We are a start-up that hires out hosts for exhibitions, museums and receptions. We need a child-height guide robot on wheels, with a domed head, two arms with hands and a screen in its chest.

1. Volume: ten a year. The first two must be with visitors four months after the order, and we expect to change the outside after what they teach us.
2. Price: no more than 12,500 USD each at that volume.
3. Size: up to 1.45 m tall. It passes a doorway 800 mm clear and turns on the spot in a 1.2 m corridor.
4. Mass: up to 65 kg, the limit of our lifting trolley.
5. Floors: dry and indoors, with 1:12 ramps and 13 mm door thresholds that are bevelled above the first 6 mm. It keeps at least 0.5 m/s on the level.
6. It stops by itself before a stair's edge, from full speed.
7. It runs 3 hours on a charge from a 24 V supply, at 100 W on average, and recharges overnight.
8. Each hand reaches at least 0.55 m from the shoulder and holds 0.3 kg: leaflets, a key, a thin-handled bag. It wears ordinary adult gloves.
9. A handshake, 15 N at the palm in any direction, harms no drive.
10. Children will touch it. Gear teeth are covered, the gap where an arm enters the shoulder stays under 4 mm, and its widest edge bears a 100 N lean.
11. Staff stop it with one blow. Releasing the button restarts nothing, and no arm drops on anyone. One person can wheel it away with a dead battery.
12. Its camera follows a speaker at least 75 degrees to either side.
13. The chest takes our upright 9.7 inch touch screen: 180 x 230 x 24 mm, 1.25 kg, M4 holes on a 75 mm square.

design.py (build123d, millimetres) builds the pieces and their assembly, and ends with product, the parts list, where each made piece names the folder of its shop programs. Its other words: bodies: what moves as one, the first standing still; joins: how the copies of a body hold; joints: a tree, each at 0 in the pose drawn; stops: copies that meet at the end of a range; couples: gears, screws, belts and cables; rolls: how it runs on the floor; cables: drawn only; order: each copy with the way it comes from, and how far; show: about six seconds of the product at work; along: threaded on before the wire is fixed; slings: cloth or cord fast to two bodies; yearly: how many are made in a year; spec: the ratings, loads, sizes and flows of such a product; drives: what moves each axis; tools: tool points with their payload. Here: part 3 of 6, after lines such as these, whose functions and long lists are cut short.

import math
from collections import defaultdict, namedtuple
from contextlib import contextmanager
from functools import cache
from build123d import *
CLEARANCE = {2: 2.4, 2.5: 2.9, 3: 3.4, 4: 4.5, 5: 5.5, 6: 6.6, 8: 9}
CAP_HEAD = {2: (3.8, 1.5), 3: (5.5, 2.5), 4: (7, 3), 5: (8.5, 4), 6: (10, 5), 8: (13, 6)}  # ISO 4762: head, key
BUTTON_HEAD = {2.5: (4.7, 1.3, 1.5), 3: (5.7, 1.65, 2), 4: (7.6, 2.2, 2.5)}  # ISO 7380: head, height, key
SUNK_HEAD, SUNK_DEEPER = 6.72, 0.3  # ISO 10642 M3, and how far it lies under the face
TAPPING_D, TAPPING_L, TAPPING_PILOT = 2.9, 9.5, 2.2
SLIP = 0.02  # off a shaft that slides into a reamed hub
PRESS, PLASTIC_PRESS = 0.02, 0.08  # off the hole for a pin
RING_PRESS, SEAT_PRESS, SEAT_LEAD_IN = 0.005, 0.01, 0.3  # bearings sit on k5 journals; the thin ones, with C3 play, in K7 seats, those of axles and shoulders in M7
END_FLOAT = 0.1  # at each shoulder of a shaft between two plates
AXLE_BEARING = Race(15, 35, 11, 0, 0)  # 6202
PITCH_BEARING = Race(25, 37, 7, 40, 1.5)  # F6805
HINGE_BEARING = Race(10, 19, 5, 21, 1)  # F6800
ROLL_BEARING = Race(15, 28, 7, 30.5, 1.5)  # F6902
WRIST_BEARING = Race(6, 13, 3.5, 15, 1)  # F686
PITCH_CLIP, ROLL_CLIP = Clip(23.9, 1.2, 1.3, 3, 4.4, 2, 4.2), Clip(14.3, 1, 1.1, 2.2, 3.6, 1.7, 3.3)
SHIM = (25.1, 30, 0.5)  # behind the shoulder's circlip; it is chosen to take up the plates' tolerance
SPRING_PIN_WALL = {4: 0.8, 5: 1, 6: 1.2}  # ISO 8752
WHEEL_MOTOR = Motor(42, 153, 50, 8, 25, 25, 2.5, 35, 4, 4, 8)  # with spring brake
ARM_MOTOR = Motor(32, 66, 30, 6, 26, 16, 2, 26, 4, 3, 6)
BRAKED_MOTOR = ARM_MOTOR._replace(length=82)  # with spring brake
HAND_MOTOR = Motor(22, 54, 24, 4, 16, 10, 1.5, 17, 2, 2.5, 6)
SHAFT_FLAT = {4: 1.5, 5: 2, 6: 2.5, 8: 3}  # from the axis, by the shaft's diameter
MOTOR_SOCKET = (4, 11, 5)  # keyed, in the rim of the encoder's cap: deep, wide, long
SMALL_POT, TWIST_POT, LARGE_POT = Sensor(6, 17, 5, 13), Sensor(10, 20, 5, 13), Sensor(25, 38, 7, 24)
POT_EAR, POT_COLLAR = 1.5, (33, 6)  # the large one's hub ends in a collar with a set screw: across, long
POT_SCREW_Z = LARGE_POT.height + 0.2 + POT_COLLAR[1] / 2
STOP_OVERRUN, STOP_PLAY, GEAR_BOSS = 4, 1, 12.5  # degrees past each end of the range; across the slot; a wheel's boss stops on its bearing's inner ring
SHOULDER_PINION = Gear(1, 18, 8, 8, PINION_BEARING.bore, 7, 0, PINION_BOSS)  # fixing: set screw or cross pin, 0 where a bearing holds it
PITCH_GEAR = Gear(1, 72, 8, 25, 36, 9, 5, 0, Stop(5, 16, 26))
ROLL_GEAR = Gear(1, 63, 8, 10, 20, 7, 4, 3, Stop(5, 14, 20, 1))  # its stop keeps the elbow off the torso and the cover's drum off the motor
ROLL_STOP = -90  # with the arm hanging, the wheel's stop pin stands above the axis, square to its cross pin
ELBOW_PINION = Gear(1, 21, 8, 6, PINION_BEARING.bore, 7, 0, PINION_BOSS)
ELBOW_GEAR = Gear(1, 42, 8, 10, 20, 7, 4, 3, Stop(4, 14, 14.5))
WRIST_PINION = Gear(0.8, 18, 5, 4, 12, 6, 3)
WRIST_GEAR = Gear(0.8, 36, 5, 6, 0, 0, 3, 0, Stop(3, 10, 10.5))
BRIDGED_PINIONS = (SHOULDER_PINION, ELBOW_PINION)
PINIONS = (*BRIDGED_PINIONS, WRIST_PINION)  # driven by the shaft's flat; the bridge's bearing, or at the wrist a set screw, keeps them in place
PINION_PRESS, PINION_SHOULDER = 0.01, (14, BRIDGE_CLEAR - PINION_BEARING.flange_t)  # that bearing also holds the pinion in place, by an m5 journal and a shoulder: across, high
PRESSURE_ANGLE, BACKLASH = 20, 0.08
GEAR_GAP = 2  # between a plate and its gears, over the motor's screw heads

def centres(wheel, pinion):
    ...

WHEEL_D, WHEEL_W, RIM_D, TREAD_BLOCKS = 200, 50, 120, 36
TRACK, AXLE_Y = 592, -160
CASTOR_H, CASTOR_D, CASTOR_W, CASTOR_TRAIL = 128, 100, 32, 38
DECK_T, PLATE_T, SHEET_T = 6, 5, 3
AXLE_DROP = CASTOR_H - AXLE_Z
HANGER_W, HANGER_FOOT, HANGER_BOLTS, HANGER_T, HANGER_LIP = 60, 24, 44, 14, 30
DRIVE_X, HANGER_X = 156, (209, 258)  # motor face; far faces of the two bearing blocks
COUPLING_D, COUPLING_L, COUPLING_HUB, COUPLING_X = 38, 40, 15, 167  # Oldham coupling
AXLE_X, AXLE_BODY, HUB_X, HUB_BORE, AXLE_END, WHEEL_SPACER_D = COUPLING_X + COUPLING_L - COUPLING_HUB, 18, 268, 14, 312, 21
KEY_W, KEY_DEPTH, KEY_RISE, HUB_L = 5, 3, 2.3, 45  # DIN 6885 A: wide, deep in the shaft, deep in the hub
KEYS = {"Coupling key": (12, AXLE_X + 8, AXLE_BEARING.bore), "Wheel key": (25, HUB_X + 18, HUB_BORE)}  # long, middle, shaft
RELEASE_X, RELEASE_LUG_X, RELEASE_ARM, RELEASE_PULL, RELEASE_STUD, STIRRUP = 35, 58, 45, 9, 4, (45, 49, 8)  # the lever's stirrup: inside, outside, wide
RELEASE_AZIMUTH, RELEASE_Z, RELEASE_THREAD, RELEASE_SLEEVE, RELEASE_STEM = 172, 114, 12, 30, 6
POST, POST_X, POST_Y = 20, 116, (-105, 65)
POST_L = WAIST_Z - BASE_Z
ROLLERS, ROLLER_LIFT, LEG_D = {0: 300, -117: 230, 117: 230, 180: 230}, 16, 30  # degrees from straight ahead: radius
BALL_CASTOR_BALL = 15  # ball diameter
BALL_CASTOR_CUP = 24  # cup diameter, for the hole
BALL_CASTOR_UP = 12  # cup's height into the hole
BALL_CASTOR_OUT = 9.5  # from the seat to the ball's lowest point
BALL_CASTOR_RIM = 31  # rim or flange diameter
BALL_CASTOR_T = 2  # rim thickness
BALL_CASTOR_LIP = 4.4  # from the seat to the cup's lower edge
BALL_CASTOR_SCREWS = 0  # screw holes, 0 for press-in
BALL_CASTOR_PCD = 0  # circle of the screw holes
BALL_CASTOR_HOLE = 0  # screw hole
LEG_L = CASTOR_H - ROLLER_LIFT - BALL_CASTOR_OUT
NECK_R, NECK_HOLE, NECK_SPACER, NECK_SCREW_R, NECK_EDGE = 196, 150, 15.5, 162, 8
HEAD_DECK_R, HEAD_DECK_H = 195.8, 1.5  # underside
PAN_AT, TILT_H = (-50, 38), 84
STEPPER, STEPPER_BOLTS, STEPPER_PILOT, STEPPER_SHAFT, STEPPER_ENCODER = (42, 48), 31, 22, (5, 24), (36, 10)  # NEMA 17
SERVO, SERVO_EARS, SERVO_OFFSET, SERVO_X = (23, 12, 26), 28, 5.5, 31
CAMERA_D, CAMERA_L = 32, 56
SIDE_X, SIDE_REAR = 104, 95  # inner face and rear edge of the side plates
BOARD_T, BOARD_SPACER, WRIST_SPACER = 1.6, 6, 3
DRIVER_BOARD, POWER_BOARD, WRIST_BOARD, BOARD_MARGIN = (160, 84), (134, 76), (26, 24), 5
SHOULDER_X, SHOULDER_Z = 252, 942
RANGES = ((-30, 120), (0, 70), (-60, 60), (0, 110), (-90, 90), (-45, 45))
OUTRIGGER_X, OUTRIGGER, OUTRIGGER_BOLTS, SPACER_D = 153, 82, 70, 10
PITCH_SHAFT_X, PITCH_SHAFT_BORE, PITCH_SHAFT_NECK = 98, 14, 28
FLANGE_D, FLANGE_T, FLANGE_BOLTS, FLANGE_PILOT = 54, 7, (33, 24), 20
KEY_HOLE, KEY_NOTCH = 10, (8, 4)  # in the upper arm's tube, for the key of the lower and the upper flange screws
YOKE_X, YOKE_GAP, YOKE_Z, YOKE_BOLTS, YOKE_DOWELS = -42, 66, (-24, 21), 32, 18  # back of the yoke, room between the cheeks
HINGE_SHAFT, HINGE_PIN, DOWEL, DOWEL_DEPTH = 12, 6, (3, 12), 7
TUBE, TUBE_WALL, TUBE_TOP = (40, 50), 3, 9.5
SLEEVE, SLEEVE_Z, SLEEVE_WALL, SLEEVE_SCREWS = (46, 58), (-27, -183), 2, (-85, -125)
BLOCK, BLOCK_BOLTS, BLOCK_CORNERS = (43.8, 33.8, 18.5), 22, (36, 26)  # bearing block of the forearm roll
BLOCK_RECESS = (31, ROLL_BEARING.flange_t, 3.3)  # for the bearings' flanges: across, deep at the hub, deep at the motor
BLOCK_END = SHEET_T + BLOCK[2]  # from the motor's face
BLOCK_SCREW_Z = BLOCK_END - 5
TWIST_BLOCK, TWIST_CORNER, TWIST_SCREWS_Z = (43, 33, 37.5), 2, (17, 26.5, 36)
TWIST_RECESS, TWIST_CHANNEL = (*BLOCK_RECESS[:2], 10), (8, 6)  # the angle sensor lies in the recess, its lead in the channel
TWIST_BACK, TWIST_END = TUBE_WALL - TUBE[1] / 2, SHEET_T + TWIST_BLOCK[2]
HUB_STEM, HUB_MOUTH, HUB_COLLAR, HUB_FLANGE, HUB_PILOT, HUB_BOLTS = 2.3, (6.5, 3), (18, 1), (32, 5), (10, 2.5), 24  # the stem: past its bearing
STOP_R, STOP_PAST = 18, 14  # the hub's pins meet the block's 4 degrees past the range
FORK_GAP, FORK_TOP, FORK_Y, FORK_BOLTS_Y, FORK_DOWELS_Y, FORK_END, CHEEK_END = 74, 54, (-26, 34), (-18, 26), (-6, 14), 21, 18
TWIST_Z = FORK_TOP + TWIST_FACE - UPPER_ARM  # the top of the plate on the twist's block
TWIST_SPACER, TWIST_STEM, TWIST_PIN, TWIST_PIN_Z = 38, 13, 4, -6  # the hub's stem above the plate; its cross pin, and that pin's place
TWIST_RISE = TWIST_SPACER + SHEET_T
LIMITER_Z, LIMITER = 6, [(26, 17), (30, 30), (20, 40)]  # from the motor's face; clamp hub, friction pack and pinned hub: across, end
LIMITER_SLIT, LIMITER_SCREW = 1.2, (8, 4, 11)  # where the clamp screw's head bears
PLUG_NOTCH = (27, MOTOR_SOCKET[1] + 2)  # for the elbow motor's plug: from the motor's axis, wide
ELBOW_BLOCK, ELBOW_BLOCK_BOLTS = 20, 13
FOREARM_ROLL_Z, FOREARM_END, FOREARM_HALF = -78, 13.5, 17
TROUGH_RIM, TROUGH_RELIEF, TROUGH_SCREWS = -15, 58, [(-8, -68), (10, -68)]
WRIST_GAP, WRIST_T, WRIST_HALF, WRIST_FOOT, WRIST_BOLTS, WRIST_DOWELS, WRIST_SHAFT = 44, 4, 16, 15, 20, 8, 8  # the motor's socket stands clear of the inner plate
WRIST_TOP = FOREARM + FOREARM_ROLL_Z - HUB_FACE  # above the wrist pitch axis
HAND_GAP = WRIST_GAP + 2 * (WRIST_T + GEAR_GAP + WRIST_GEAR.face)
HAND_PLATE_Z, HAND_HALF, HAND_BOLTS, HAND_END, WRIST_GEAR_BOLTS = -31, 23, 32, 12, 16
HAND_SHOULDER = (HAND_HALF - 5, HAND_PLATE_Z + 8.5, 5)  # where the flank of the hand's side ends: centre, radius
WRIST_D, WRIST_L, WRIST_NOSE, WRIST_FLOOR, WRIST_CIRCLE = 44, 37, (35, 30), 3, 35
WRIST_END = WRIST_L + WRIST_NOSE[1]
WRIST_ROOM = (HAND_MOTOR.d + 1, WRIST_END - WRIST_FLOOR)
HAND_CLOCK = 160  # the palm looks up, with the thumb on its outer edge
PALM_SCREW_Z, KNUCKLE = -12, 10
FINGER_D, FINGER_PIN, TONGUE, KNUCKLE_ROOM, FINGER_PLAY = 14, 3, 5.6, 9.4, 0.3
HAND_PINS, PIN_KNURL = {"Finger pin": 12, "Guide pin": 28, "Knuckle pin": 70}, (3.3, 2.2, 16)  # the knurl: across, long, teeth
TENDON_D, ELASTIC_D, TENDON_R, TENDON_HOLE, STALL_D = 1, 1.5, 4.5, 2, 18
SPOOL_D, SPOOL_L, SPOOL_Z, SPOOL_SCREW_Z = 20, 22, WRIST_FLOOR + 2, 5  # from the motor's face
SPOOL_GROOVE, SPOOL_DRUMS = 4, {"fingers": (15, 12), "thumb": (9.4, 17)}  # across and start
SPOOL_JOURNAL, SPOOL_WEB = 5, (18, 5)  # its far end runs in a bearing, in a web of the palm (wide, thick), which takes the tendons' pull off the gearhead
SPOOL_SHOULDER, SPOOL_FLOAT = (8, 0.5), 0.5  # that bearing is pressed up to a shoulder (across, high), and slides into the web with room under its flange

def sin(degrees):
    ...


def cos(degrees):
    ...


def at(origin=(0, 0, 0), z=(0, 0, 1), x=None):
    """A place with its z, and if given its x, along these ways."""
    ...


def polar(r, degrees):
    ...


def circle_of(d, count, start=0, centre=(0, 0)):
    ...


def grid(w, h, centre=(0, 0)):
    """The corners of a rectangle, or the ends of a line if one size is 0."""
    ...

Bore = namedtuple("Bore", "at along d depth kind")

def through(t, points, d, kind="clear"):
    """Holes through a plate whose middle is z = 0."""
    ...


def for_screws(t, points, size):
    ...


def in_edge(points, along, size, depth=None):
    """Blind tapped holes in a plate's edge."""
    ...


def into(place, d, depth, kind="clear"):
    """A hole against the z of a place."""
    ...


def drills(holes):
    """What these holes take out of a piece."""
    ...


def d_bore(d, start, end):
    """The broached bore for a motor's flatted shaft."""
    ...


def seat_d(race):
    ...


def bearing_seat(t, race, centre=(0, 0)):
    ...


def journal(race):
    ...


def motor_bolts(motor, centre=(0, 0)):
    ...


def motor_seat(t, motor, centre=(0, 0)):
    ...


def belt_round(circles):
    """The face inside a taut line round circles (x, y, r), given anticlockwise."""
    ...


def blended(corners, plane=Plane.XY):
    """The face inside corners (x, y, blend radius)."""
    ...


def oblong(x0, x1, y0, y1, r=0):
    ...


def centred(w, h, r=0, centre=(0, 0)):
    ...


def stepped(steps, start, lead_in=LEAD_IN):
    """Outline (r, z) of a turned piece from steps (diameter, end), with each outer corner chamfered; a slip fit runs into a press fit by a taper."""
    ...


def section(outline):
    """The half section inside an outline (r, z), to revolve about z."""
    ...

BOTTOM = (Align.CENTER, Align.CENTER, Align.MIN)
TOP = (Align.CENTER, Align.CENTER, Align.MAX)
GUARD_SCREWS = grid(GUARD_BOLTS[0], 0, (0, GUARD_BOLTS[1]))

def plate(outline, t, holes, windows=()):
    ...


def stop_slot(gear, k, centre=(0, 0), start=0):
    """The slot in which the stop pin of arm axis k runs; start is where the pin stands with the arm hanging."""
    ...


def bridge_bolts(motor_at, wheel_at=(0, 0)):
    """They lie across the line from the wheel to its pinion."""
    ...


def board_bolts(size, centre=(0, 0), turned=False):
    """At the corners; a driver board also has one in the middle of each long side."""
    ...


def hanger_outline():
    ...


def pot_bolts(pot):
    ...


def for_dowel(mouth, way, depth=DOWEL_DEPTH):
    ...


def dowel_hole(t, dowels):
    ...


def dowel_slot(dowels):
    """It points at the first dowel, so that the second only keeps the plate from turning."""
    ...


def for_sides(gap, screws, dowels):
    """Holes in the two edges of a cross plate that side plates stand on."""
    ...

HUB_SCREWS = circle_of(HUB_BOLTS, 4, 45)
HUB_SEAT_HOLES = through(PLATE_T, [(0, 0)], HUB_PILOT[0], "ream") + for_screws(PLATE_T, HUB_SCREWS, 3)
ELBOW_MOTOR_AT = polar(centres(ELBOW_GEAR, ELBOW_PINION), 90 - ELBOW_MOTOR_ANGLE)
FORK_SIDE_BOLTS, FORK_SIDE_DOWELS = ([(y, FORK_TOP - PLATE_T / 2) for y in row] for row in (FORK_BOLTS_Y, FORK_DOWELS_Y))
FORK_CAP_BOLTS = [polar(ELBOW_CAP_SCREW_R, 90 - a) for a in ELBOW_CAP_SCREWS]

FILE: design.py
FORK_HOLES = bearing_seat(PLATE_T, HINGE_BEARING) + for_screws(PLATE_T, FORK_SIDE_BOLTS, 3) + dowel_hole(PLATE_T, FORK_SIDE_DOWELS) + through(PLATE_T, FORK_CAP_BOLTS, 3, "tap")
FORK_SIDE_HOLES = FORK_HOLES + motor_seat(PLATE_T, BRAKED_MOTOR, ELBOW_MOTOR_AT) + through(PLATE_T, bridge_bolts(ELBOW_MOTOR_AT), 3, "tap")
INNER_FORK_SIDE_HOLES = FORK_HOLES + through(PLATE_T, pot_bolts(SMALL_POT), 2, "tap")


def fork_outline():
    top = FORK_TOP + 0.5
    return belt_round([(0, 0, FORK_END), (*FORK_CAP_BOLTS[1], 6), (*ELBOW_MOTOR_AT, 23), (FORK_Y[1] - 1, top, 1), (FORK_Y[0] + 1, top, 1), (FORK_Y[0] + 6, FORK_CAP_BOLTS[0][1], 6)])


def make_fork_side():
    return plate(fork_outline(), PLATE_T, FORK_SIDE_HOLES, [stop_slot(ELBOW_GEAR, 3), dowel_slot(FORK_SIDE_DOWELS)])


def make_inner_fork_side():
    # The motor's brake end passes through it, and its plug goes in along the notch
    with BuildSketch() as window:
        with Locations(ELBOW_MOTOR_AT):
            Circle(BRAKED_MOTOR.d / 2 + 0.5)
            RectangleRounded(*PLUG_NOTCH, 2, align=(Align.MAX, Align.CENTER))
    return plate(fork_outline(), PLATE_T, INNER_FORK_SIDE_HOLES, [*window.faces(), dowel_slot(FORK_SIDE_DOWELS)])


ELBOW_BLOCK_SCREWS = grid(ELBOW_BLOCK_BOLTS, ELBOW_BLOCK_BOLTS)
FOREARM_BLOCK_SCREWS = grid(BLOCK_BOLTS, 0, (0, FOREARM_ROLL_Z - BLOCK_SCREW_Z))
FOREARM_PLATE_HOLES = through(SHEET_T, [(0, 0)], HINGE_SHAFT + 0.2) + for_screws(SHEET_T, ELBOW_BLOCK_SCREWS + FOREARM_BLOCK_SCREWS, 3) + through(SHEET_T, TROUGH_SCREWS, 3, "tap")


def make_forearm_plate():
    end, edge = FOREARM_ROLL_Z - BLOCK_END + 1, FOREARM_HALF
    outline = belt_round([(0, 0, FOREARM_END), (8 - edge, -28, 8), (1 - edge, end, 1), (edge - 1, end, 1), (edge - 8, -28, 8)])
    return plate(outline, SHEET_T, FOREARM_PLATE_HOLES, [oblong(-9, 9, -58, -20, 4)])


WRIST_BASE_HOLES = HUB_SEAT_HOLES + for_sides(WRIST_GAP, (-WRIST_BOLTS / 2, WRIST_BOLTS / 2), (-WRIST_DOWELS / 2, WRIST_DOWELS / 2)) + in_edge([(0, -WRIST_HALF)], (0, 1), 3)


def make_wrist_base():
    return plate(centred(WRIST_GAP, 2 * WRIST_HALF), PLATE_T, WRIST_BASE_HOLES)


WRIST_MOTOR_AT = (0, centres(WRIST_GEAR, WRIST_PINION))
WRIST_SIDE_BOLTS, WRIST_SIDE_DOWELS = (grid(span, 0, (0, WRIST_TOP - PLATE_T / 2)) for span in (WRIST_BOLTS, WRIST_DOWELS))
WRIST_STOP = -90  # the wheel's stop pin points to the hand
WRIST_SIDE_HOLES = bearing_seat(WRIST_T, WRIST_BEARING) + for_screws(WRIST_T, WRIST_SIDE_BOLTS, 3) + dowel_hole(WRIST_T, WRIST_SIDE_DOWELS)
WRIST_MOTOR_PLATE_HOLES = WRIST_SIDE_HOLES + motor_seat(WRIST_T, HAND_MOTOR, WRIST_MOTOR_AT) + through(WRIST_T, GUARD_SCREWS, 3, "tap")
WRIST_SENSOR_PLATE_HOLES = WRIST_SIDE_HOLES + through(WRIST_T, [WRIST_MOTOR_AT], HAND_MOTOR.d + 1) + through(WRIST_T, pot_bolts(SMALL_POT), 2, "tap")


def wrist_side_outline():
    return oblong(-WRIST_HALF, WRIST_HALF, -WRIST_FOOT, WRIST_TOP + 1.5, 4)


def make_wrist_motor_plate():
    return plate(wrist_side_outline(), WRIST_T, WRIST_MOTOR_PLATE_HOLES, [stop_slot(WRIST_GEAR, 5, start=WRIST_STOP), dowel_slot(WRIST_SIDE_DOWELS)])


def make_wrist_sensor_plate():
    return plate(wrist_side_outline(), WRIST_T, WRIST_SENSOR_PLATE_HOLES, [dowel_slot(WRIST_SIDE_DOWELS)])


HAND_SIDE_BOLTS, WRIST_GEAR_SCREWS = grid(HAND_BOLTS, 0, (0, HAND_PLATE_Z + PLATE_T / 2)), grid(WRIST_GEAR_BOLTS, 0)
HAND_SIDE_HOLES = for_screws(SHEET_T, [(0, 0)] + HAND_SIDE_BOLTS + WRIST_GEAR_SCREWS, 3)

WRIST_PIECE_SCREWS = circle_of(WRIST_CIRCLE, 4, HAND_CLOCK - 45)
WRIST_BOARD_BOLTS = grid(WRIST_BOARD[0] - 6, 0)
HAND_PLATE_HOLES = (for_screws(PLATE_T, WRIST_PIECE_SCREWS, 3) + through(PLATE_T, WRIST_BOARD_BOLTS, 2, "tap")
                    + [h for side in (-1, 1) for h in in_edge([(side * HAND_GAP / 2, y) for _, y in grid(0, HAND_BOLTS)], (-side, 0), 3)])


def make_hand_side():
    foot, (y, z, r) = HAND_PLATE_Z - 0.5, HAND_SHOULDER
    return plate(belt_round([(0, 0, HAND_END), (-y, z, r), (1 - HAND_HALF, foot, 1), (HAND_HALF - 1, foot, 1), (y, z, r)]), SHEET_T, HAND_SIDE_HOLES)


def make_hand_plate():
    return plate(centred(HAND_GAP, 2 * HAND_HALF), PLATE_T, HAND_PLATE_HOLES)


# ================================================================ sawn and milled pieces
POST_CORE, POST_SLOT = 4.2, (6, 11, 1.8, 6)  # slot: mouth, room, lip, depth
POST_HOLES = [Bore((0, 0, z), (0, 0, way), 5, 14, "blind") for z, way in ((0, 1), (POST_L, -1))]


def post_outline():
    mouth, room, lip, depth = POST_SLOT
    side = [(-POST / 2, -POST / 2), (-mouth / 2, -POST / 2), (-mouth / 2, lip - POST / 2), (-room / 2, lip - POST / 2), (-room / 2, 3.2 - POST / 2), (-2.7, depth - POST / 2)]
    side += [(-x, y) for x, y in side[:0:-1]]
    return [(round(x * cos(a) - y * sin(a), 3), round(x * sin(a) + y * cos(a), 3)) for a in (0, 90, 180, 270) for x, y in side]


def make_post():
    # 20 x 20 slotted extrusion
    with BuildPart() as post:
        with BuildSketch():
            Polygon(*post_outline(), align=None)
            Circle(POST_CORE / 2, mode=Mode.SUBTRACT)
        extrude(amount=POST_L)
        add(drills(POST_HOLES), mode=Mode.SUBTRACT)
    return post.part


TUBE_END = TWIST_Z - TWIST_END
TUBE_BLOCK_SCREWS = [(x, TUBE[1] / 2, TWIST_Z - z) for z in TWIST_SCREWS_Z for x, _ in grid(BLOCK_BOLTS, 0)]
TUBE_CABLE_Z = TWIST_Z + TWIST_RISE + BRAKED_MOTOR.length - MOTOR_SOCKET[2] / 2  # the twist motor's socket looks out of this hole, so that its plug goes straight in
TUBE_CABLE_HOLE, LOOM_CLIP_Z = 18, -88
KEY_NOTCHES = [(0, y, TUBE_TOP) for _, y in grid(0, FLANGE_BOLTS[0])]
TUBE_HOLES = ([Bore((0, -TUBE[1] / 2, 0), (0, 1, 0), HINGE_SHAFT, TUBE[1], "ream"), Bore((TUBE[0] / 2, 0, 0), (-1, 0, 0), HINGE_PIN, TUBE[0], "clear"),
               Bore((-TUBE[0] / 2, 0, TUBE_CABLE_Z), (1, 0, 0), TUBE_CABLE_HOLE, TUBE_WALL + 1, "clear")]
              + [Bore((-TUBE[0] / 2, 0, LOOM_CLIP_Z), (1, 0, 0), 3, TUBE_WALL, "tap")]
              + [Bore((TUBE[0] / 2, y, z), (-1, 0, 0), KEY_HOLE, TUBE[0], "clear") for y, z in grid(*FLANGE_BOLTS) if z < 0]
              + [Bore((x, side * y, z), (0, -side, 0), CLEARANCE[3], TUBE_WALL + 1, "clear") for side in (-1, 1) for x, y, z in TUBE_BLOCK_SCREWS]  # in both walls: one tube serves both arms
              + [Bore((0, side * TUBE[1] / 2, z), (0, -side, 0), 3, TUBE_WALL + 1, "tap") for side in (-1, 1) for z in SLEEVE_SCREWS])


def make_upper_arm_tube():
    with BuildPart() as tube:
        with BuildSketch(Plane.XY.offset(TUBE_END)):
            Rectangle(*TUBE)
            Rectangle(TUBE[0] - 2 * TUBE_WALL, TUBE[1] - 2 * TUBE_WALL, mode=Mode.SUBTRACT)
        extrude(amount=TUBE_TOP - TUBE_END)
        with Locations(KEY_NOTCHES):
            Box(2 * TUBE[0], *KEY_NOTCH, align=TOP, mode=Mode.SUBTRACT)
        add(drills(TUBE_HOLES), mode=Mode.SUBTRACT)
    return tube.part


ELBOW_BLOCK_HOLES = ([Bore((0, 0, BLOCK[0] / 2), (0, 0, -1), HINGE_SHAFT, BLOCK[0], "ream"), Bore((ELBOW_BLOCK / 2, 0, 0), (-1, 0, 0), HINGE_PIN, ELBOW_BLOCK, "clear")]
                     + [Bore((x, y, side * BLOCK[0] / 2), (0, 0, -side), 3, 7, "blind") for side in (-1, 1) for x, y in ELBOW_BLOCK_SCREWS])


def make_elbow_block():
    with BuildPart() as block:
        Box(ELBOW_BLOCK, ELBOW_BLOCK, BLOCK[0])
        add(drills(ELBOW_BLOCK_HOLES), mode=Mode.SUBTRACT)
    return block.part


def block_holes(length):
    return [Bore((x, y, 0), (0, 0, 1), 3, 7, "blind") for x, y in grid(*BLOCK_CORNERS)] + [for_dowel((STOP_R, 0, length), (0, 0, -1))]


BEARING_BLOCK_HOLES = block_holes(BLOCK[2]) + [Bore((side * BLOCK[0] / 2, y, BLOCK_SCREW_Z - SHEET_T), (-side, 0, 0), 3, 7, "blind") for side in (-1, 1) for _, y in grid(0, BLOCK_BOLTS)]
TWIST_BLOCK_HOLES = block_holes(TWIST_BLOCK[2]) + [Bore((TWIST_BACK, y, z - SHEET_T), (1, 0, 0), 3, 7, "blind") for z in TWIST_SCREWS_Z for _, y in grid(0, BLOCK_BOLTS)]


def bearing_housing(outline, length, recess, holes):
    """The motor's plate lies on z = 0; a flanged bearing goes into each end of one bore."""
    with BuildPart() as block:
        extrude(outline, amount=length, dir=(0, 0, 1))
        Cylinder(recess[0] / 2, recess[2], align=BOTTOM, mode=Mode.SUBTRACT)
        with Locations((0, 0, length)):
            CounterBoreHole(seat_d(ROLL_BEARING) / 2, recess[0] / 2, recess[1])
        mouths = block.edges().filter_by(GeomType.CIRCLE).filter_by(lambda e: abs(2 * e.radius - seat_d(ROLL_BEARING)) < 0.01).group_by(Axis.Z)
        chamfer(mouths[0] + mouths[-1], SEAT_LEAD_IN)
        add(drills(holes), mode=Mode.SUBTRACT)
    return block.part


def make_bearing_block():
    return bearing_housing(centred(*BLOCK[:2]), BLOCK[2], BLOCK_RECESS, BEARING_BLOCK_HOLES)


def twist_outline():
    return oblong(TWIST_BACK, TWIST_BACK + TWIST_BLOCK[0], -TWIST_BLOCK[1] / 2, TWIST_BLOCK[1] / 2, TWIST_CORNER)


def make_twist_block():
    # Its bearings stand 22 apart, to carry the lower arm
    with BuildPart() as block:
        add(bearing_housing(twist_outline(), TWIST_BLOCK[2], TWIST_RECESS, TWIST_BLOCK_HOLES))
        Box(2 * TWIST_BLOCK[0], *TWIST_CHANNEL, align=BOTTOM, mode=Mode.SUBTRACT)
    return block.part


AXLE_HANGER_HOLES = [Bore((x, AXLE_DROP, HANGER_T / 2), (0, -1, 0), 5, 12, "blind") for x, _ in grid(HANGER_BOLTS, 0)]


def make_axle_hanger():
    with BuildPart() as hanger:
        extrude(hanger_outline(), amount=HANGER_T, dir=(0, 0, 1))
        with Locations((0, 0, HANGER_T)):
            CounterBoreHole(HANGER_LIP / 2, seat_d(AXLE_BEARING) / 2, AXLE_BEARING.width)
        chamfer(hanger.edges().group_by(Axis.Z)[-1].filter_by(GeomType.CIRCLE).sort_by(SortBy.RADIUS)[-1], SEAT_LEAD_IN)
        add(drills(AXLE_HANGER_HOLES), mode=Mode.SUBTRACT)
    return hanger.part


# ================================================================ turned pieces, along z
def turned(outline, holes):
    with BuildPart() as piece:
        revolve(section(outline), axis=Axis.Z)
        add(drills(holes), mode=Mode.SUBTRACT)
    return piece.part


def across(z, d, dia, depth=None, kind="ream"):
    """A cross hole from the +x side of a round of this diameter."""
    return Bore((dia / 2, 0, z), (-1, 0, 0), d, depth or dia, kind)


def for_set_screw(z, d, dia, bore):
    return across(z, d, dia, round(dia / 2 - min(SHAFT_FLAT[bore], math.sqrt(bore**2 - d**2) / 2) + 0.05, 1), "tap")


def clip_groove(clip, z):
    """What a circlip's groove takes out, below z."""
    plane = Plane.XY.offset(z - clip.slot)
    return Solid.make_cylinder(clip.groove, clip.slot, plane).cut(Solid.make_cylinder(clip.groove / 2, clip.slot, plane))


def axial(outline, d, kind="ream"):
    return Bore((0, 0, outline[-1][1]), (0, 0, -1), d, outline[-1][1] - outline[0][1], kind)


AXLE_SEATS = (HANGER_X[0] + HANGER_T, HANGER_X[1] - HANGER_T)
AXLE_OUTLINE = stepped([(AXLE_BEARING.bore - SLIP, HANGER_X[0]), (journal(AXLE_BEARING), AXLE_SEATS[0]), (AXLE_BODY, AXLE_SEATS[1]), (journal(AXLE_BEARING), HUB_X - 1), (HUB_BORE - SLIP, AXLE_END)], AXLE_X)
AXLE_HOLES = [Bore((0, 0, AXLE_END), (0, 0, -1), 6, 14, "blind")]


def make_axle():
    # z is the product's x
    with BuildPart() as axle:
        add(turned(AXLE_OUTLINE, AXLE_HOLES))
        for length, middle, d in KEYS.values():
            with BuildSketch(Plane.YZ.offset(d / 2 - KEY_DEPTH)):
                with Locations((0, middle)):
                    SlotOverall(length, KEY_W - PRESS, rotation=90)
            extrude(amount=KEY_W, mode=Mode.SUBTRACT)
    return axle.part


WHEEL_SPACER_OUTLINE, WHEEL_SPACER_BORE = stepped([(WHEEL_SPACER_D, HUB_X)], AXLE_SEATS[1] + AXLE_BEARING.width, 0.3), 15.5


def make_wheel_spacer():
    # The end screw clamps the wheel's hub through it against the bearing's inner ring
    return turned(WHEEL_SPACER_OUTLINE, [axial(WHEEL_SPACER_OUTLINE, WHEEL_SPACER_BORE)])


LEG_OUTLINE, LEG_SOCKET = stepped([(LEG_D, LEG_L)], 0), BALL_CASTOR_UP + 1
LEG_HOLES = [Bore((0, 0, LEG_L), (0, 0, -1), 8, 17, "blind")]


def make_roller_leg():
    # The ball castor is pressed into its foot at z = 0
    with BuildPart() as leg:
        add(turned(LEG_OUTLINE, LEG_HOLES))
        Cylinder((BALL_CASTOR_CUP - 2 * PRESS) / 2, LEG_SOCKET, align=BOTTOM, mode=Mode.SUBTRACT)
    return leg.part


PITCH_GEAR_X = SIDE_X + DECK_T + GEAR_GAP + 1
PITCH_PIN_X = PITCH_GEAR_X + PITCH_GEAR.face + PITCH_GEAR.hub_h / 2
FLANGE_X = SHOULDER_X + YOKE_X
SHIM_X = SIDE_X - PITCH_BEARING.flange_t
CIRCLIP_X = SHIM_X - SHIM[2]
PITCH_SHAFT_OUTLINE = stepped([(journal(PITCH_BEARING), OUTRIGGER_X + DECK_T + PITCH_BEARING.flange_t), (PITCH_SHAFT_NECK, FLANGE_X - FLANGE_T), (FLANGE_D, FLANGE_X), (FLANGE_PILOT - SLIP, FLANGE_X + 3)], PITCH_SHAFT_X)
PITCH_SHAFT_HOLES = [across(PITCH_PIN_X, PITCH_GEAR.fixing, PITCH_BEARING.bore, kind="clear")] + [Bore((x, y, FLANGE_X), (0, 0, -1), 4, FLANGE_T, "tap") for x, y in grid(*FLANGE_BOLTS)]


def make_shoulder_shaft():
    # z is the product's x
    with BuildPart() as shaft:
        add(turned(PITCH_SHAFT_OUTLINE, [axial(PITCH_SHAFT_OUTLINE, PITCH_SHAFT_BORE)] + PITCH_SHAFT_HOLES))
        add(clip_groove(PITCH_CLIP, CIRCLIP_X), mode=Mode.SUBTRACT)
    return shaft.part


SPACER_OUTLINE = stepped([(SPACER_D, OUTRIGGER_X - SIDE_X - DECK_T)], 0)
NECK_SPACER_OUTLINE = stepped([(SPACER_D, NECK_SPACER)], 0)


def make_shoulder_spacer():
    return turned(SPACER_OUTLINE, [axial(SPACER_OUTLINE, CLEARANCE[4])])


def make_neck_spacer():
    return turned(NECK_SPACER_OUTLINE, [axial(NECK_SPACER_OUTLINE, CLEARANCE[4])])


def hinge_shaft(gap, gear):
    """Outline and cross holes of a shaft between two plates: sensor stub, journal, body, journal with the gear."""
    shoulder, teeth = gap / 2 - HINGE_BEARING.flange_t - END_FLOAT, gap / 2 + PLATE_T + GEAR_GAP
    outline = stepped([(SMALL_POT.bore, -shoulder - HINGE_BEARING.width - END_FLOAT), (journal(HINGE_BEARING), -shoulder), (HINGE_SHAFT - SLIP, shoulder), (journal(HINGE_BEARING), teeth + gear.face + gear.hub_h + 1)],
                      -gap / 2 - PLATE_T - SMALL_POT.height - 1, 0.3)
    return outline, [across(0, HINGE_PIN, HINGE_SHAFT, kind="clear"), across(teeth + gear.face + gear.hub_h / 2, gear.fixing, HINGE_BEARING.bore, kind="clear")]


ROLL_SHAFT_OUTLINE, ROLL_SHAFT_HOLES = hinge_shaft(YOKE_GAP, ROLL_GEAR)
ELBOW_SHAFT_OUTLINE, ELBOW_SHAFT_HOLES = hinge_shaft(FORK_GAP, ELBOW_GEAR)
WRIST_SHOULDER = WRIST_GAP / 2 - WRIST_BEARING.flange_t - END_FLOAT
WRIST_SHAFT_OUTLINE = stepped([(journal(WRIST_BEARING), -WRIST_SHOULDER), (WRIST_SHAFT, WRIST_SHOULDER), (journal(WRIST_BEARING), HAND_GAP / 2)], -HAND_GAP / 2, 0.3)
WRIST_SHAFT_HOLES = [Bore((0, 0, side * HAND_GAP / 2), (0, 0, -side), 3, 7, "blind") for side in (-1, 1)]


def make_roll_shaft():
    return turned(ROLL_SHAFT_OUTLINE, ROLL_SHAFT_HOLES)


def make_elbow_shaft():
    return turned(ELBOW_SHAFT_OUTLINE, ELBOW_SHAFT_HOLES)


def make_wrist_shaft():
    return turned(WRIST_SHAFT_OUTLINE, WRIST_SHAFT_HOLES)


HUB_PIN_R = STOP_R + 2 - DOWEL[1]
Hub = namedtuple("Hub", "clip_z end face pin_z stops outline holes")


def drive_hub(k, end, recess, stem=0):
    """The hub of arm axis k, in a block that ends so far from the top of its plate. It has a stem with a cross pin, or a set screw for the motor's shaft."""
    clip_z, face = SHEET_T + recess[2] - ROLL_BEARING.flange_t, end + HUB_COLLAR[1] + HUB_FLANGE[1]
    pin_z, stops, start = face - HUB_FLANGE[1] / 2, (RANGES[k][0] - STOP_PAST, RANGES[k][1] + STOP_PAST), clip_z - HUB_STEM
    steps = [(journal(ROLL_BEARING), end), (HUB_COLLAR[0], face - HUB_FLANGE[1]), (HUB_FLANGE[0], face), (HUB_PILOT[0] - SLIP, face + HUB_PILOT[1])]
    if stem:
        outline, fixing = stepped([(TWIST_POT.bore - SLIP, start), *steps], -stem, 0.3), across(TWIST_PIN_Z, TWIST_PIN, TWIST_POT.bore, kind="clear")
    else:
        outline, fixing = stepped(steps, start, 0.3), for_set_screw(pin_z, 3, HUB_FLANGE[0], ARM_MOTOR.shaft)
    holes = ([Bore((x, y, face), (0, 0, -1), 3, HUB_FLANGE[1], "tap") for x, y in HUB_SCREWS] + [fixing]
             + [for_dowel((*polar(HUB_FLANGE[0] / 2, a), pin_z), (*polar(-1, a), 0), HUB_FLANGE[0] / 2 - HUB_PIN_R) for a in stops])
    return Hub(clip_z, end, face, pin_z, stops, outline, holes)


TWIST_HUB, ROLL_HUB = drive_hub(2, TWIST_END, TWIST_RECESS, TWIST_STEM), drive_hub(4, BLOCK_END, BLOCK_RECESS)


def flanged_hub(hub):
    with BuildPart() as piece:
        add(turned(hub.outline, hub.holes))
        add(clip_groove(ROLL_CLIP, hub.clip_z), mode=Mode.SUBTRACT)
    return piece.part


def make_roll_hub():
    # The motor's face lies on z = 0; its shaft's flat drives the bore
    with BuildPart() as hub:
        add(flanged_hub(ROLL_HUB))
        add(d_bore(ARM_MOTOR.shaft, 0, ROLL_HUB.outline[-1][1]), mode=Mode.SUBTRACT)
        Cylinder(HUB_MOUTH[0] / 2, ROLL_HUB.outline[0][1] + HUB_MOUTH[1], align=BOTTOM, mode=Mode.SUBTRACT)
    return hub.part


def make_twist_hub():
    return flanged_hub(TWIST_HUB)


WRIST_PIECE_OUTLINE = stepped([(WRIST_D, WRIST_L), (WRIST_NOSE[0], WRIST_END)], 0, 0.6)
WRIST_PILOT, WRIST_LEAD_SLOT = HAND_MOTOR.pilot + 0.5, (6, 8)  # the slot is open to the back, so that the lead is laid in with its plugs on
WRIST_PIECE_HOLES = ([Bore((x, y, 0), (0, 0, 1), 3, 9, "blind") for x, y in circle_of(WRIST_CIRCLE, 4, 45)]
                     + [Bore((0, side * WRIST_NOSE[0] / 2, WRIST_L - PALM_SCREW_Z), (0, -side, 0), 3, 7, "tap") for side in (-1, 1)]
                     + [Bore((x, y, WRIST_END), (0, 0, -1), CLEARANCE[2.5], WRIST_FLOOR + 1, "clear") for x, y in motor_bolts(HAND_MOTOR)])


def make_wrist_piece():
    # z runs toward the fingers; the grip motor lies inside
    with BuildPart() as wrist:
        add(turned(WRIST_PIECE_OUTLINE, [axial(WRIST_PIECE_OUTLINE, WRIST_PILOT)] + WRIST_PIECE_HOLES))
        Cylinder(WRIST_ROOM[0] / 2, WRIST_ROOM[1], align=BOTTOM, mode=Mode.SUBTRACT)
        Box(WRIST_D, *WRIST_LEAD_SLOT, align=(Align.MIN, Align.CENTER, Align.MIN), mode=Mode.SUBTRACT)
    return wrist.part


SPOOL_OUTLINE = stepped([(SPOOL_D, SPOOL_L), (SPOOL_SHOULDER[0], SPOOL_L + SPOOL_SHOULDER[1]), (journal(WRIST_BEARING), SPOOL_L + SPOOL_JOURNAL)], 0, 0.3)
SPOOL_HOLES = ([for_set_screw(SPOOL_SCREW_Z, 3, SPOOL_D, HAND_MOTOR.shaft)]
               + [across(z + SPOOL_GROOVE / 2, TENDON_HOLE, d, d if drum == "fingers" else d / 2 - 1.5, "clear") for drum, (d, z) in SPOOL_DRUMS.items()])


def make_spool():
    # A drum for the fingers and one for the thumb; the tendons are knotted in the bore, beyond the shaft's end
    with BuildPart() as spool:
        add(turned(SPOOL_OUTLINE, [axial(SPOOL_OUTLINE, HAND_MOTOR.shaft)] + SPOOL_HOLES))
        for d, z in SPOOL_DRUMS.values():
            with BuildSketch(Plane.XY.offset(z)):
                Circle(SPOOL_D)
                Circle(d / 2, mode=Mode.SUBTRACT)
            extrude(amount=SPOOL_GROOVE, mode=Mode.SUBTRACT)
    return spool.part


def hub_d(gear):
    return gear.hub + PINION_PRESS if gear in BRIDGED_PINIONS else gear.hub


def gear_blank(gear):
    tip = gear.module * (gear.teeth + 2)
    shoulder = [(PINION_SHOULDER[0], gear.face + PINION_SHOULDER[1])] * (gear in BRIDGED_PINIONS)
    return stepped([(GEAR_BOSS, 0)] * bool(gear.boss) + [(tip, gear.face)] + shoulder + [(hub_d(gear), gear.face + gear.hub_h)] * bool(gear.hub), -gear.boss, 0.2)


def gear_holes(gear):
    """The set screw of the wrist's pinion; the cross pin of a wheel, or the two screws of the wrist gear, and its stop pin."""
    z = gear.face + gear.hub_h / 2
    if gear in PINIONS:
        return [for_set_screw(z, gear.fixing, gear.hub, gear.bore)] if gear.fixing else []
    stop = [Bore((gear.stop.r, 0, gear.face), (0, 0, -1), gear.stop.d - PRESS, gear.face, "ream")] if gear.stop else []
    if gear == WRIST_GEAR:
        return stop + [Bore((x, y, gear.face), (0, 0, -1), gear.fixing, gear.face, "tap") for x, y in circle_of(WRIST_GEAR_BOLTS, 2, -WRIST_STOP)]
    if gear == ROLL_GEAR:
        return stop + [into(Rot(0, 0, -ROLL_STOP) * at((gear.hub / 2, 0, z), (1, 0, 0)), gear.fixing, gear.hub)]
    return stop + [across(z, gear.fixing, gear.hub, kind="clear")]


def spur_gear(gear):
    """Involute teeth, with one tooth on +x."""
    m, z = gear.module, gear.teeth
    pitch_r = m * z / 2
    base_r, tip_r, root_r = pitch_r * cos(PRESSURE_ANGLE), pitch_r + m, pitch_r - 1.25 * m
    involute = lambda r: math.degrees(math.tan(math.acos(base_r / r)) - math.acos(base_r / r))
    half = lambda r: math.degrees((math.pi * m / 2 - BACKLASH) / (2 * pitch_r)) + involute(pitch_r) - involute(r)
    low_r = max(base_r, root_r)
    flank = [low_r, (low_r + tip_r) / 2, tip_r]
    edges = []
    for k in range(z):
        a, step = 360 * k / z, 360 / z
        for side in (-1, 1):
            edges.append(Edge.make_three_point_arc(*[polar(r, a + side * half(r)) for r in flank]))
            if low_r > root_r:
                edges.append(Edge.make_line(polar(root_r, a + side * half(low_r)), polar(low_r, a + side * half(low_r))))
        edges.append(Edge.make_three_point_arc(*[polar(tip_r, a + f * half(tip_r)) for f in (-1, 0, 1)]))
        edges.append(Edge.make_three_point_arc(*[polar(root_r, a + b) for b in (half(low_r), step / 2, step - half(low_r))]))
    with BuildPart() as wheel:
        extrude(Face(Wire.combine(edges)[0]), amount=gear.face, dir=(0, 0, 1))
        if gear.hub:
            Cylinder(hub_d(gear) / 2, gear.face + gear.hub_h, align=BOTTOM)
            chamfer(wheel.edges().sort_by(Axis.Z)[-1], 0.2)
        if gear in BRIDGED_PINIONS:
            Cylinder(PINION_SHOULDER[0] / 2, gear.face + PINION_SHOULDER[1], align=BOTTOM)
        if gear.boss:
            Cylinder(GEAR_BOSS / 2, gear.boss, align=TOP)
        add(d_bore(gear.bore, -gear.boss, gear.face + gear.hub_h) if gear in PINIONS else drills([axial(gear_blank(gear), gear.bore + SLIP)]), mode=Mode.SUBTRACT)
        add(drills(gear_holes(gear)), mode=Mode.SUBTRACT)
    return wheel.part


def make_shoulder_pinion():
    return spur_gear(SHOULDER_PINION)


def make_pitch_gear():
    return spur_gear(PITCH_GEAR)


def make_roll_gear():
    return spur_gear(ROLL_GEAR)


def make_elbow_pinion():
    return spur_gear(ELBOW_PINION)


def make_elbow_gear():
    return spur_gear(ELBOW_GEAR)


def make_wrist_pinion():
    return spur_gear(WRIST_PINION)


def make_wrist_gear():
    return spur_gear(WRIST_GEAR)


# ================================================================ camera mount, printed
PAN_HUB = (18, HEAD_DECK_H + PLATE_T + 4, 16)  # across, underside, high
PAN_SCREW_H = PAN_HUB[1] + 7
SERVO_BOLTS = [(-SERVO_OFFSET + side * SERVO_EARS / 2, 0) for side in (-1, 1)]
SERVO_PLACE = at((SERVO_X, 0, TILT_H), (-1, 0, 0), (0, 0, 1))
SERVO_NOSE, SERVO_SPLINE, SPLINE_TEETH, CRADLE_WEB = 7, (5, 3.5), 20, 2
SPLINE_END = at((SERVO_X - SERVO_NOSE - SERVO_SPLINE[1], 0, 0), (-1, 0, 0), (0, 0, 1))  # from the camera's centre
CRADLE_EARS, CRADLE_EAR, CRADLE_SLIT = (10.5, 8), 3, 1.5  # both ears: long, high; the ear under the screw's head
CRADLE_SCREW = at((-CRADLE_EAR - CRADLE_SLIT / 2, CAMERA_D / 2 + 4.5, 0), (-1, 0, 0), (0, 0, 1))


def make_pan_bracket():
    # Drawn about the pan axis, with heights as in the head
    top = PAN_HUB[1] + PAN_HUB[2]
    with BuildPart() as bracket:
        with Locations((0, 0, PAN_HUB[1])):
            Cylinder(PAN_HUB[0] / 2, PAN_HUB[2], align=BOTTOM)
        extrude(blended([(-8, top, 0), (SERVO_X + 5, top, 8), (SERVO_X + 5, TILT_H + 13, 1), (SERVO_X, TILT_H + 13, 1), (SERVO_X, top + 6, 5), (-8, top + 6, 1)], Plane.XZ), amount=10, both=True)
        with Locations(SERVO_PLACE * Pos(-SERVO_OFFSET, 0, 0)):
            Box(SERVO[0] + 0.6, SERVO[1] + 0.6, 20, mode=Mode.SUBTRACT)
        add(drills([into(SERVO_PLACE * Pos(x, y, 0), 1.6, 6) for x, y in SERVO_BOLTS]
                   + [Bore((0, 0, PAN_HUB[1]), (0, 0, 1), STEPPER_SHAFT[0] + 0.1, PAN_HUB[2] + 7, "clear"), across(PAN_SCREW_H, TAPPING_PILOT, PAN_HUB[0], PAN_HUB[0] / 2, "clear")]), mode=Mode.SUBTRACT)
    return bracket.part


def make_camera_cradle():
    # A slit band that clamps the camera, with a socket for the servo's spline; the tilt axis is x
    reach = SERVO_X - SERVO_NOSE - 0.5
    with BuildPart() as cradle:
        Cylinder(CAMERA_D / 2 + 2, 12)
        Cylinder(5.5, reach, rotation=(0, 90, 0), align=BOTTOM)
        with Locations(CRADLE_SCREW):
            Box(CRADLE_EARS[1], 2 * CRADLE_EARS[1] - 6, CRADLE_EARS[0], align=TOP)
        Cylinder(CAMERA_D / 2, 14, mode=Mode.SUBTRACT)
        with Locations(CRADLE_SCREW * Pos(0, 0, -CRADLE_EAR)):
            Box(14, 14, CRADLE_SLIT, align=TOP, mode=Mode.SUBTRACT)
        add(drills([into(CRADLE_SCREW, 2.4, CRADLE_EAR), into(CRADLE_SCREW, 1.6, CRADLE_EARS[0])]), mode=Mode.SUBTRACT)
        with Locations(SPLINE_END):
            Cylinder((SERVO_SPLINE[0] - 3 * PLASTIC_PRESS) / 2, SERVO_SPLINE[1], align=TOP, mode=Mode.SUBTRACT)
            Cylinder(CLEARANCE[2] / 2, CRADLE_WEB, align=BOTTOM, mode=Mode.SUBTRACT)
        with Locations(SPLINE_END * lift(CRADLE_WEB)):
            Cylinder(CAP_HEAD[2][0] / 2 + 0.4, 2 * reach, align=BOTTOM, mode=Mode.SUBTRACT)  # the centre screw goes in across the empty band
    return cradle.part


# ================================================================ circuit boards, bare
def bare_board(size, bolts, screw):
    with BuildPart() as board:
        with BuildSketch():
            Rectangle(*size)
            with Locations(bolts):
                Circle(screw / 2 + 0.1, mode=Mode.SUBTRACT)
        extrude(amount=BOARD_T)
    return board.part


def make_driver_board():
    return bare_board(DRIVER_BOARD, board_bolts(DRIVER_BOARD), 3)


def make_power_board():
    return bare_board(POWER_BOARD, board_bolts(POWER_BOARD), 3)


def make_wrist_board():
    return bare_board(WRIST_BOARD, WRIST_BOARD_BOLTS, 2)


# ================================================================ bought parts
def shank(d, length):
    return [(d / 2 - 0.12 * d, -length), (d / 2, 0.12 * d - length), (d / 2, 0)]


def socket(key, top, depth):
    return Solid.extrude(Plane.XY.offset(top) * Face(Wire.make_polygon(circle_of(key / cos(30), 6))), (0, 0, -depth))


def cap_screw(d, length):
    head, key = CAP_HEAD[d]
    with BuildPart() as screw:
        revolve(section([*shank(d, length), (head / 2, 0), (head / 2, 0.9 * d), (0.45 * head, d)]), axis=Axis.Z)
        add(socket(key, d, 0.55 * d), mode=Mode.SUBTRACT)
    return screw.part


def button_screw(d, length):
    head, high, key = BUTTON_HEAD[d]
    with BuildPart() as screw:
        revolve(section([*shank(d, length), (head / 2, 0), (head / 2, 0.15 * high), (0.45 * head, 0.4 * high), (0.6 * key + 0.05, high)]), axis=Axis.Z)
        add(socket(key, high, 0.7 * high), mode=Mode.SUBTRACT)
    return screw.part


def sunk_screw(d, length):
    with BuildPart() as screw:
        revolve(section([*shank(d, length)[:2], (d / 2, (d - SUNK_HEAD) / 2), (SUNK_HEAD / 2, 0)]), axis=Axis.Z)
        add(socket(2, 0, 1.1), mode=Mode.SUBTRACT)
    return screw.part


def set_screw(d, length):
    with BuildPart() as screw:
        revolve(section(shank(d, length)), axis=Axis.Z)
        add(socket(d / 2, 0, 0.45 * d), mode=Mode.SUBTRACT)
    return screw.part


def tapping_screw(d, length):
    with BuildPart() as screw:
        revolve(section([(0.1 * d, -length), (d / 2, 0.8 * d - length), (d / 2, 0), (0.95 * d, 0), (0.95 * d, 0.48 * d), (0.62 * d, 0.83 * d)]), axis=Axis.Z)
        with Locations([Pos(0, 0, 0.83 * d) * Rot(0, 0, a) for a in (0, 90)]):
            Box(d, 0.2 * d, 0.8 * d, mode=Mode.SUBTRACT)
    return screw.part


def dowel(d, length):
    return turned(stepped([(d, length)], 0, d / 10), [])


def spring_pin(d, length):
    wall = SPRING_PIN_WALL[d]
    with BuildPart() as pin:
        Cylinder(d / 2, length, align=BOTTOM)
        chamfer(pin.edges().filter_by(GeomType.CIRCLE), wall / 2)
        Cylinder(d / 2 - wall, length, align=BOTTOM, mode=Mode.SUBTRACT)
        Box(0.12 * d, d, length, align=(Align.CENTER, Align.MAX, Align.MIN), mode=Mode.SUBTRACT)
    return pin.part


def serration(d, root, teeth):
    """The cross-section of a straight knurl or a fine spline."""
    corners = [Vector((root if k % 2 else d) / 2, 0).rotate(Axis.Z, 180 * k / teeth) for k in range(2 * teeth)]
    return Face(Wire.make_polygon(corners))

def knurled_pin(name):
    d, length, (across_knurl, long, teeth) = FINGER_PIN, HAND_PINS[name], PIN_KNURL
    with BuildPart() as pin:
        add(dowel(d, length))
        extrude(lift(length - d / 10 - long) * serration(across_knurl, 0.95 * d, teeth), long, (0, 0, 1))
    return pin.part


def ring(bore, d, height):
    with BuildPart() as piece:
        Cylinder(d / 2, height, align=BOTTOM)
        Cylinder(bore / 2, height, align=BOTTOM, mode=Mode.SUBTRACT)
    return piece.part


def ball_track(race):
    return race.bore + 0.32 * (race.outside - race.bore)


def inner_ring(race):
    return ring(race.bore, ball_track(race), race.width)


def outer_ring(race):
    """With its balls and shields; a flange stands on z = 0."""
    with BuildPart() as outer:
        Cylinder(race.outside / 2, race.width, align=BOTTOM)
        if race.flange:
            Cylinder(race.flange / 2, race.flange_t, align=BOTTOM)
        Cylinder(ball_track(race) / 2 + 0.04, race.width, align=BOTTOM, mode=Mode.SUBTRACT)
        with BuildSketch(Plane.XY, Plane.XY.offset(race.width - 0.3)):
            Circle(race.outside / 2 - 0.12 * (race.outside - race.bore))
        extrude(amount=0.3, mode=Mode.SUBTRACT)
    return outer.part


def motor_case(motor):
    r, tail = motor.d / 2, -motor.length
    cap = tail + 0.14 * motor.length  # the encoder's cap
    outline = [(0.86 * r, tail), (0.9 * r, tail + 1), (0.9 * r, cap), (r - 0.4, cap), (r - 0.4, -motor.gearhead), (r, -motor.gearhead), (r, -0.4), (r - 0.4, 0),
               (motor.pilot / 2, 0), (motor.pilot / 2, motor.pilot_h)]
    holes = [Bore((x, y, 0), (0, 0, -1), motor.thread, motor.deep, "clear") for x, y in motor_bolts(motor)]
    with BuildPart() as case:
        add(turned(outline, holes + [Bore((0, 0, motor.pilot_h), (0, 0, -1), motor.shaft + 0.06, motor.pilot_h + 10, "clear")]))
        with Locations((0.9 * r, 0, tail)):
            Box(*MOTOR_SOCKET, align=(Align.MAX, Align.CENTER, Align.MIN), mode=Mode.SUBTRACT)
    return case.part


def flatted_shaft(d, reach, flat_from):
    with BuildPart() as shaft:
        revolve(section(stepped([(d, reach)], -10, 0.3)), axis=Axis.Z)
        with Locations((SHAFT_FLAT[d] + d / 2, 0, flat_from)):
            Box(d, d, reach, align=BOTTOM, mode=Mode.SUBTRACT)
    return shaft.part


def motor_shaft(motor):
    return flatted_shaft(motor.shaft, motor.reach, motor.pilot_h + 3)


def pot_case(pot):
    with BuildPart() as case:
        with BuildSketch():
            SlotCenterToCenter(2 * pot.ears, 5)
            with Locations(pot_bolts(pot)):
                Circle(1.1, mode=Mode.SUBTRACT)
        extrude(amount=POT_EAR)
        Cylinder(pot.d / 2, pot.height, align=BOTTOM)
        Cylinder(pot.bore / 2 + 1.55, pot.height, align=BOTTOM, mode=Mode.SUBTRACT)
    return case.part


def make_joint_sensor_rotor():
    return ring(SMALL_POT.bore - PLASTIC_PRESS / 2, SMALL_POT.bore + 3, SMALL_POT.height)


def make_twist_sensor_rotor():
    return ring(TWIST_POT.bore - SLIP - PLASTIC_PRESS / 2, TWIST_POT.bore + 3, TWIST_POT.height)


def make_shoulder_sensor_rotor():
    with BuildPart() as rotor:
        Cylinder(LARGE_POT.bore / 2 + 1.5, POT_SCREW_Z, align=BOTTOM)
        with Locations((0, 0, POT_SCREW_Z)):
            Cylinder(POT_COLLAR[0] / 2, POT_COLLAR[1])
        Hole(LARGE_POT.bore / 2 + SLIP)
        with Locations(Pos(0, 0, POT_SCREW_Z) * Rot(0, 90, 0)):
            Cylinder(1.5, POT_COLLAR[0], align=BOTTOM, mode=Mode.SUBTRACT)
    return rotor.part


def make_tyre():
    half, r = WHEEL_W / 2, WHEEL_D / 2
    with BuildPart() as tyre:
        revolve(blended([(RIM_D / 2, 5 - half, 0), (r - 20, -half - 1, 30), (r - 4, 2 - half, 9), (r, -7, 30), (r, 7, 30), (r - 4, half - 2, 9), (r - 20, half + 1, 30), (RIM_D / 2, half - 5, 0)], Plane.XZ), axis=Axis.Z)
        for side in (-1, 1):
            with Locations([Rot(0, 0, (k + 0.25 * side) * 360 / TREAD_BLOCKS) * Pos(r, 0, side * 15) * Rot(0, -side * 16, 0) for k in range(TREAD_BLOCKS)]):
                Box(11, 4.5, 24, mode=Mode.SUBTRACT)
    return tyre.part


def make_wheel_rim():
    start = HUB_X - TRACK / 2
    with BuildPart() as rim:
        with BuildSketch(Plane.XZ):
            Polygon((HUB_BORE / 2, start), (15, start), (15, -3), (RIM_D / 2 - 4, -3), (RIM_D / 2 - 4, -20), (RIM_D / 2, -20), (RIM_D / 2, 20), (RIM_D / 2 - 4, 20),
                    (RIM_D / 2 - 4, 3), (15, 3), (15, start + HUB_L), (HUB_BORE / 2, start + HUB_L), align=None)
        revolve(axis=Axis.Z)
        with PolarLocations(36, 5):
            Cylinder(12, 10, mode=Mode.SUBTRACT)
        Box(HUB_BORE / 2 + KEY_RISE, KEY_W + 0.04, 2 * HUB_L, align=(Align.MIN, Align.CENTER, Align.CENTER), mode=Mode.SUBTRACT)
    return rim.part


def parallel_key(name):
    with BuildPart() as key:
        with BuildSketch():
            SlotOverall(KEYS[name][0], KEY_W)
        extrude(amount=KEY_W)
    return key.part


COUPLING_SCREW_X = COUPLING_X + COUPLING_HUB / 2
KEY_SCREW_X, KEY_BACK = AXLE_X + COUPLING_HUB / 2, AXLE_BEARING.bore / 2 - KEY_DEPTH + KEY_W  # the keyed hub's set screw bears on the key's back


def make_coupling():
    # Two hubs with a sliding disc between them; z is the product's x
    end = COUPLING_X + COUPLING_L
    holes = [for_set_screw(COUPLING_SCREW_X, 4, COUPLING_D, WHEEL_MOTOR.shaft), across(KEY_SCREW_X, 4, COUPLING_D, COUPLING_D / 2 - KEY_BACK, "tap")]
    with BuildPart() as coupling:
        add(turned(stepped([(COUPLING_D, COUPLING_X + COUPLING_HUB), (COUPLING_D - 2, AXLE_X), (COUPLING_D, end)], COUPLING_X), holes))
        add(d_bore(WHEEL_MOTOR.shaft, COUPLING_X, end), mode=Mode.SUBTRACT)
        with Locations((0, 0, end)):
            Cylinder(AXLE_BEARING.bore / 2, COUPLING_HUB + 1, align=TOP, mode=Mode.SUBTRACT)
            Box(AXLE_BEARING.bore / 2 + KEY_RISE, KEY_W + 0.04, COUPLING_HUB, align=(Align.MIN, Align.CENTER, Align.MAX), mode=Mode.SUBTRACT)
    return coupling.part


def make_slip_coupling():
    # z = 0 is the motor's face. One hub is clamped on the flatted shaft and the other pinned
    (clamp_d, clamp_end), _, (hub, end) = LIMITER
    head = at(LIMITER_SCREW, (0, 1, 0))
    holes = [across(TWIST_RISE + TWIST_PIN_Z, TWIST_PIN, hub), into(head, 4, clamp_d), into(head, CLEARANCE[4], LIMITER_SCREW[1]),
             into(head * lift(clamp_d / 2), CAP_HEAD[4][0] + 0.6, clamp_d / 2), into(lift(end), TWIST_POT.bore, end - TWIST_RISE + TWIST_STEM + 0.5)]
    with BuildPart() as coupling:
        add(turned(stepped(LIMITER, LIMITER_Z), holes))
        add(d_bore(BRAKED_MOTOR.shaft, 0, end), mode=Mode.SUBTRACT)
        with Locations((0, 0, clamp_end)):
            Box(clamp_d, LIMITER_SLIT, clamp_end, align=(Align.MIN, Align.CENTER, Align.MAX), mode=Mode.SUBTRACT)
            Box(2 * clamp_d, clamp_d, LIMITER_SLIT, align=(Align.CENTER, Align.MIN, Align.MAX), mode=Mode.SUBTRACT)
    return coupling.part


def make_wheel_motor():
    # The brake has two studs for its release lever, and a lug for the cable's sheath
    with BuildPart() as motor:
        add(motor_case(WHEEL_MOTOR))
        with Locations((0, 0, RELEASE_X - DRIVE_X)):
            Cylinder(RELEASE_STUD / 2, STIRRUP[1] + 1, rotation=(90, 0, 0))
        with Locations((0, 0, RELEASE_LUG_X - DRIVE_X)):
            Box(RELEASE_ARM + 6, 12, SHEET_T, align=(Align.MIN, Align.CENTER, Align.MAX))
            with Locations((RELEASE_ARM, 0, 0)):
                Cylinder(1, 3 * SHEET_T, mode=Mode.SUBTRACT)
    return motor.part


def make_release_lever():
    bore, outside, wide = STIRRUP
    with BuildPart() as lever:
        with BuildSketch():
            Circle(outside / 2)
            split(bisect_by=Plane.YZ.offset(-wide / 2))
        extrude(amount=wide / 2, both=True)
        Box(RELEASE_ARM + 6, 12, SHEET_T, align=(Align.MIN, Align.CENTER, Align.CENTER))
        Hole(bore / 2)
        Cylinder(RELEASE_STUD / 2 + 0.03, 2 * outside, rotation=(90, 0, 0), mode=Mode.SUBTRACT)
    return lever.part


def make_release_sleeve():
    r = RELEASE_THREAD / 2
    return turned([(4, -RELEASE_SLEEVE), (4, -14), (r, -14), (r, 0), (r + 2, 0), (r + 2, 3)], [Bore((0, 0, 3), (0, 0, -1), RELEASE_STEM + 0.06, RELEASE_SLEEVE, "clear")])


def make_release_knob():
    return turned(stepped([(RELEASE_STEM, 3), (10, 18), (26, 26)], 4 - RELEASE_SLEEVE, 1), [])


ROLLER_CENTRE = (0, 0, BALL_CASTOR_BALL / 2 - BALL_CASTOR_OUT)


def make_ball_castor_housing():
    middle = BALL_CASTOR_BALL / 2 - BALL_CASTOR_OUT
    mouth = math.sqrt(BALL_CASTOR_BALL ** 2 / 4 - (middle + BALL_CASTOR_LIP) ** 2)  # the ball's radius at the lower edge
    with BuildPart() as housing:
        with Locations((0, 0, BALL_CASTOR_UP / 2)):
            Cylinder(BALL_CASTOR_CUP / 2, BALL_CASTOR_UP)
        fillet(housing.edges().group_by(Axis.Z)[-1], BALL_CASTOR_CUP * 0.12)
        with Locations((0, 0, -BALL_CASTOR_T / 2)):
            Cylinder(BALL_CASTOR_RIM / 2, BALL_CASTOR_T)
        with Locations((0, 0, -BALL_CASTOR_LIP / 2)):
            Cone(mouth + 0.9, BALL_CASTOR_CUP / 2 + 0.5, BALL_CASTOR_LIP)  # cover that keeps the ball in
        with Locations((0, 0, middle)):
            Sphere(BALL_CASTOR_BALL / 2 + 0.1, mode=Mode.SUBTRACT)
        if BALL_CASTOR_SCREWS:
            with PolarLocations(BALL_CASTOR_PCD / 2, BALL_CASTOR_SCREWS):
                Cylinder(BALL_CASTOR_HOLE / 2, 3 * BALL_CASTOR_T, mode=Mode.SUBTRACT)
    return housing.part


def make_ball_castor_ball():
    with BuildPart() as ball:
        with Locations((0, 0, BALL_CASTOR_BALL / 2 - BALL_CASTOR_OUT)):
            Sphere(BALL_CASTOR_BALL / 2)
    return ball.part


def circlip(clip):
    inner = clip.groove / 2
    with BuildPart() as spring:
        with BuildSketch():
            with Locations((0.2 * clip.band, 0)):
                Circle(inner + 0.8 * clip.band)
            Rectangle(inner + clip.lug, clip.gap + 4 * clip.hole, align=(Align.MAX, Align.CENTER))
            Circle(inner + clip.lug, mode=Mode.INTERSECT)
            Circle(inner, mode=Mode.SUBTRACT)
            Rectangle(clip.groove, clip.gap, align=(Align.MAX, Align.CENTER), mode=Mode.SUBTRACT)
            with Locations(grid(0, clip.gap + 2 * clip.hole, (-math.sqrt((inner + clip.lug / 2) ** 2 - (clip.gap / 2 + clip.hole) ** 2), 0))):
                Circle(clip.hole / 2, mode=Mode.SUBTRACT)
        extrude(amount=clip.t)
    return spring.part


CASTOR_AXLE = (-CASTOR_TRAIL, 0, CASTOR_D / 2 - CASTOR_H)
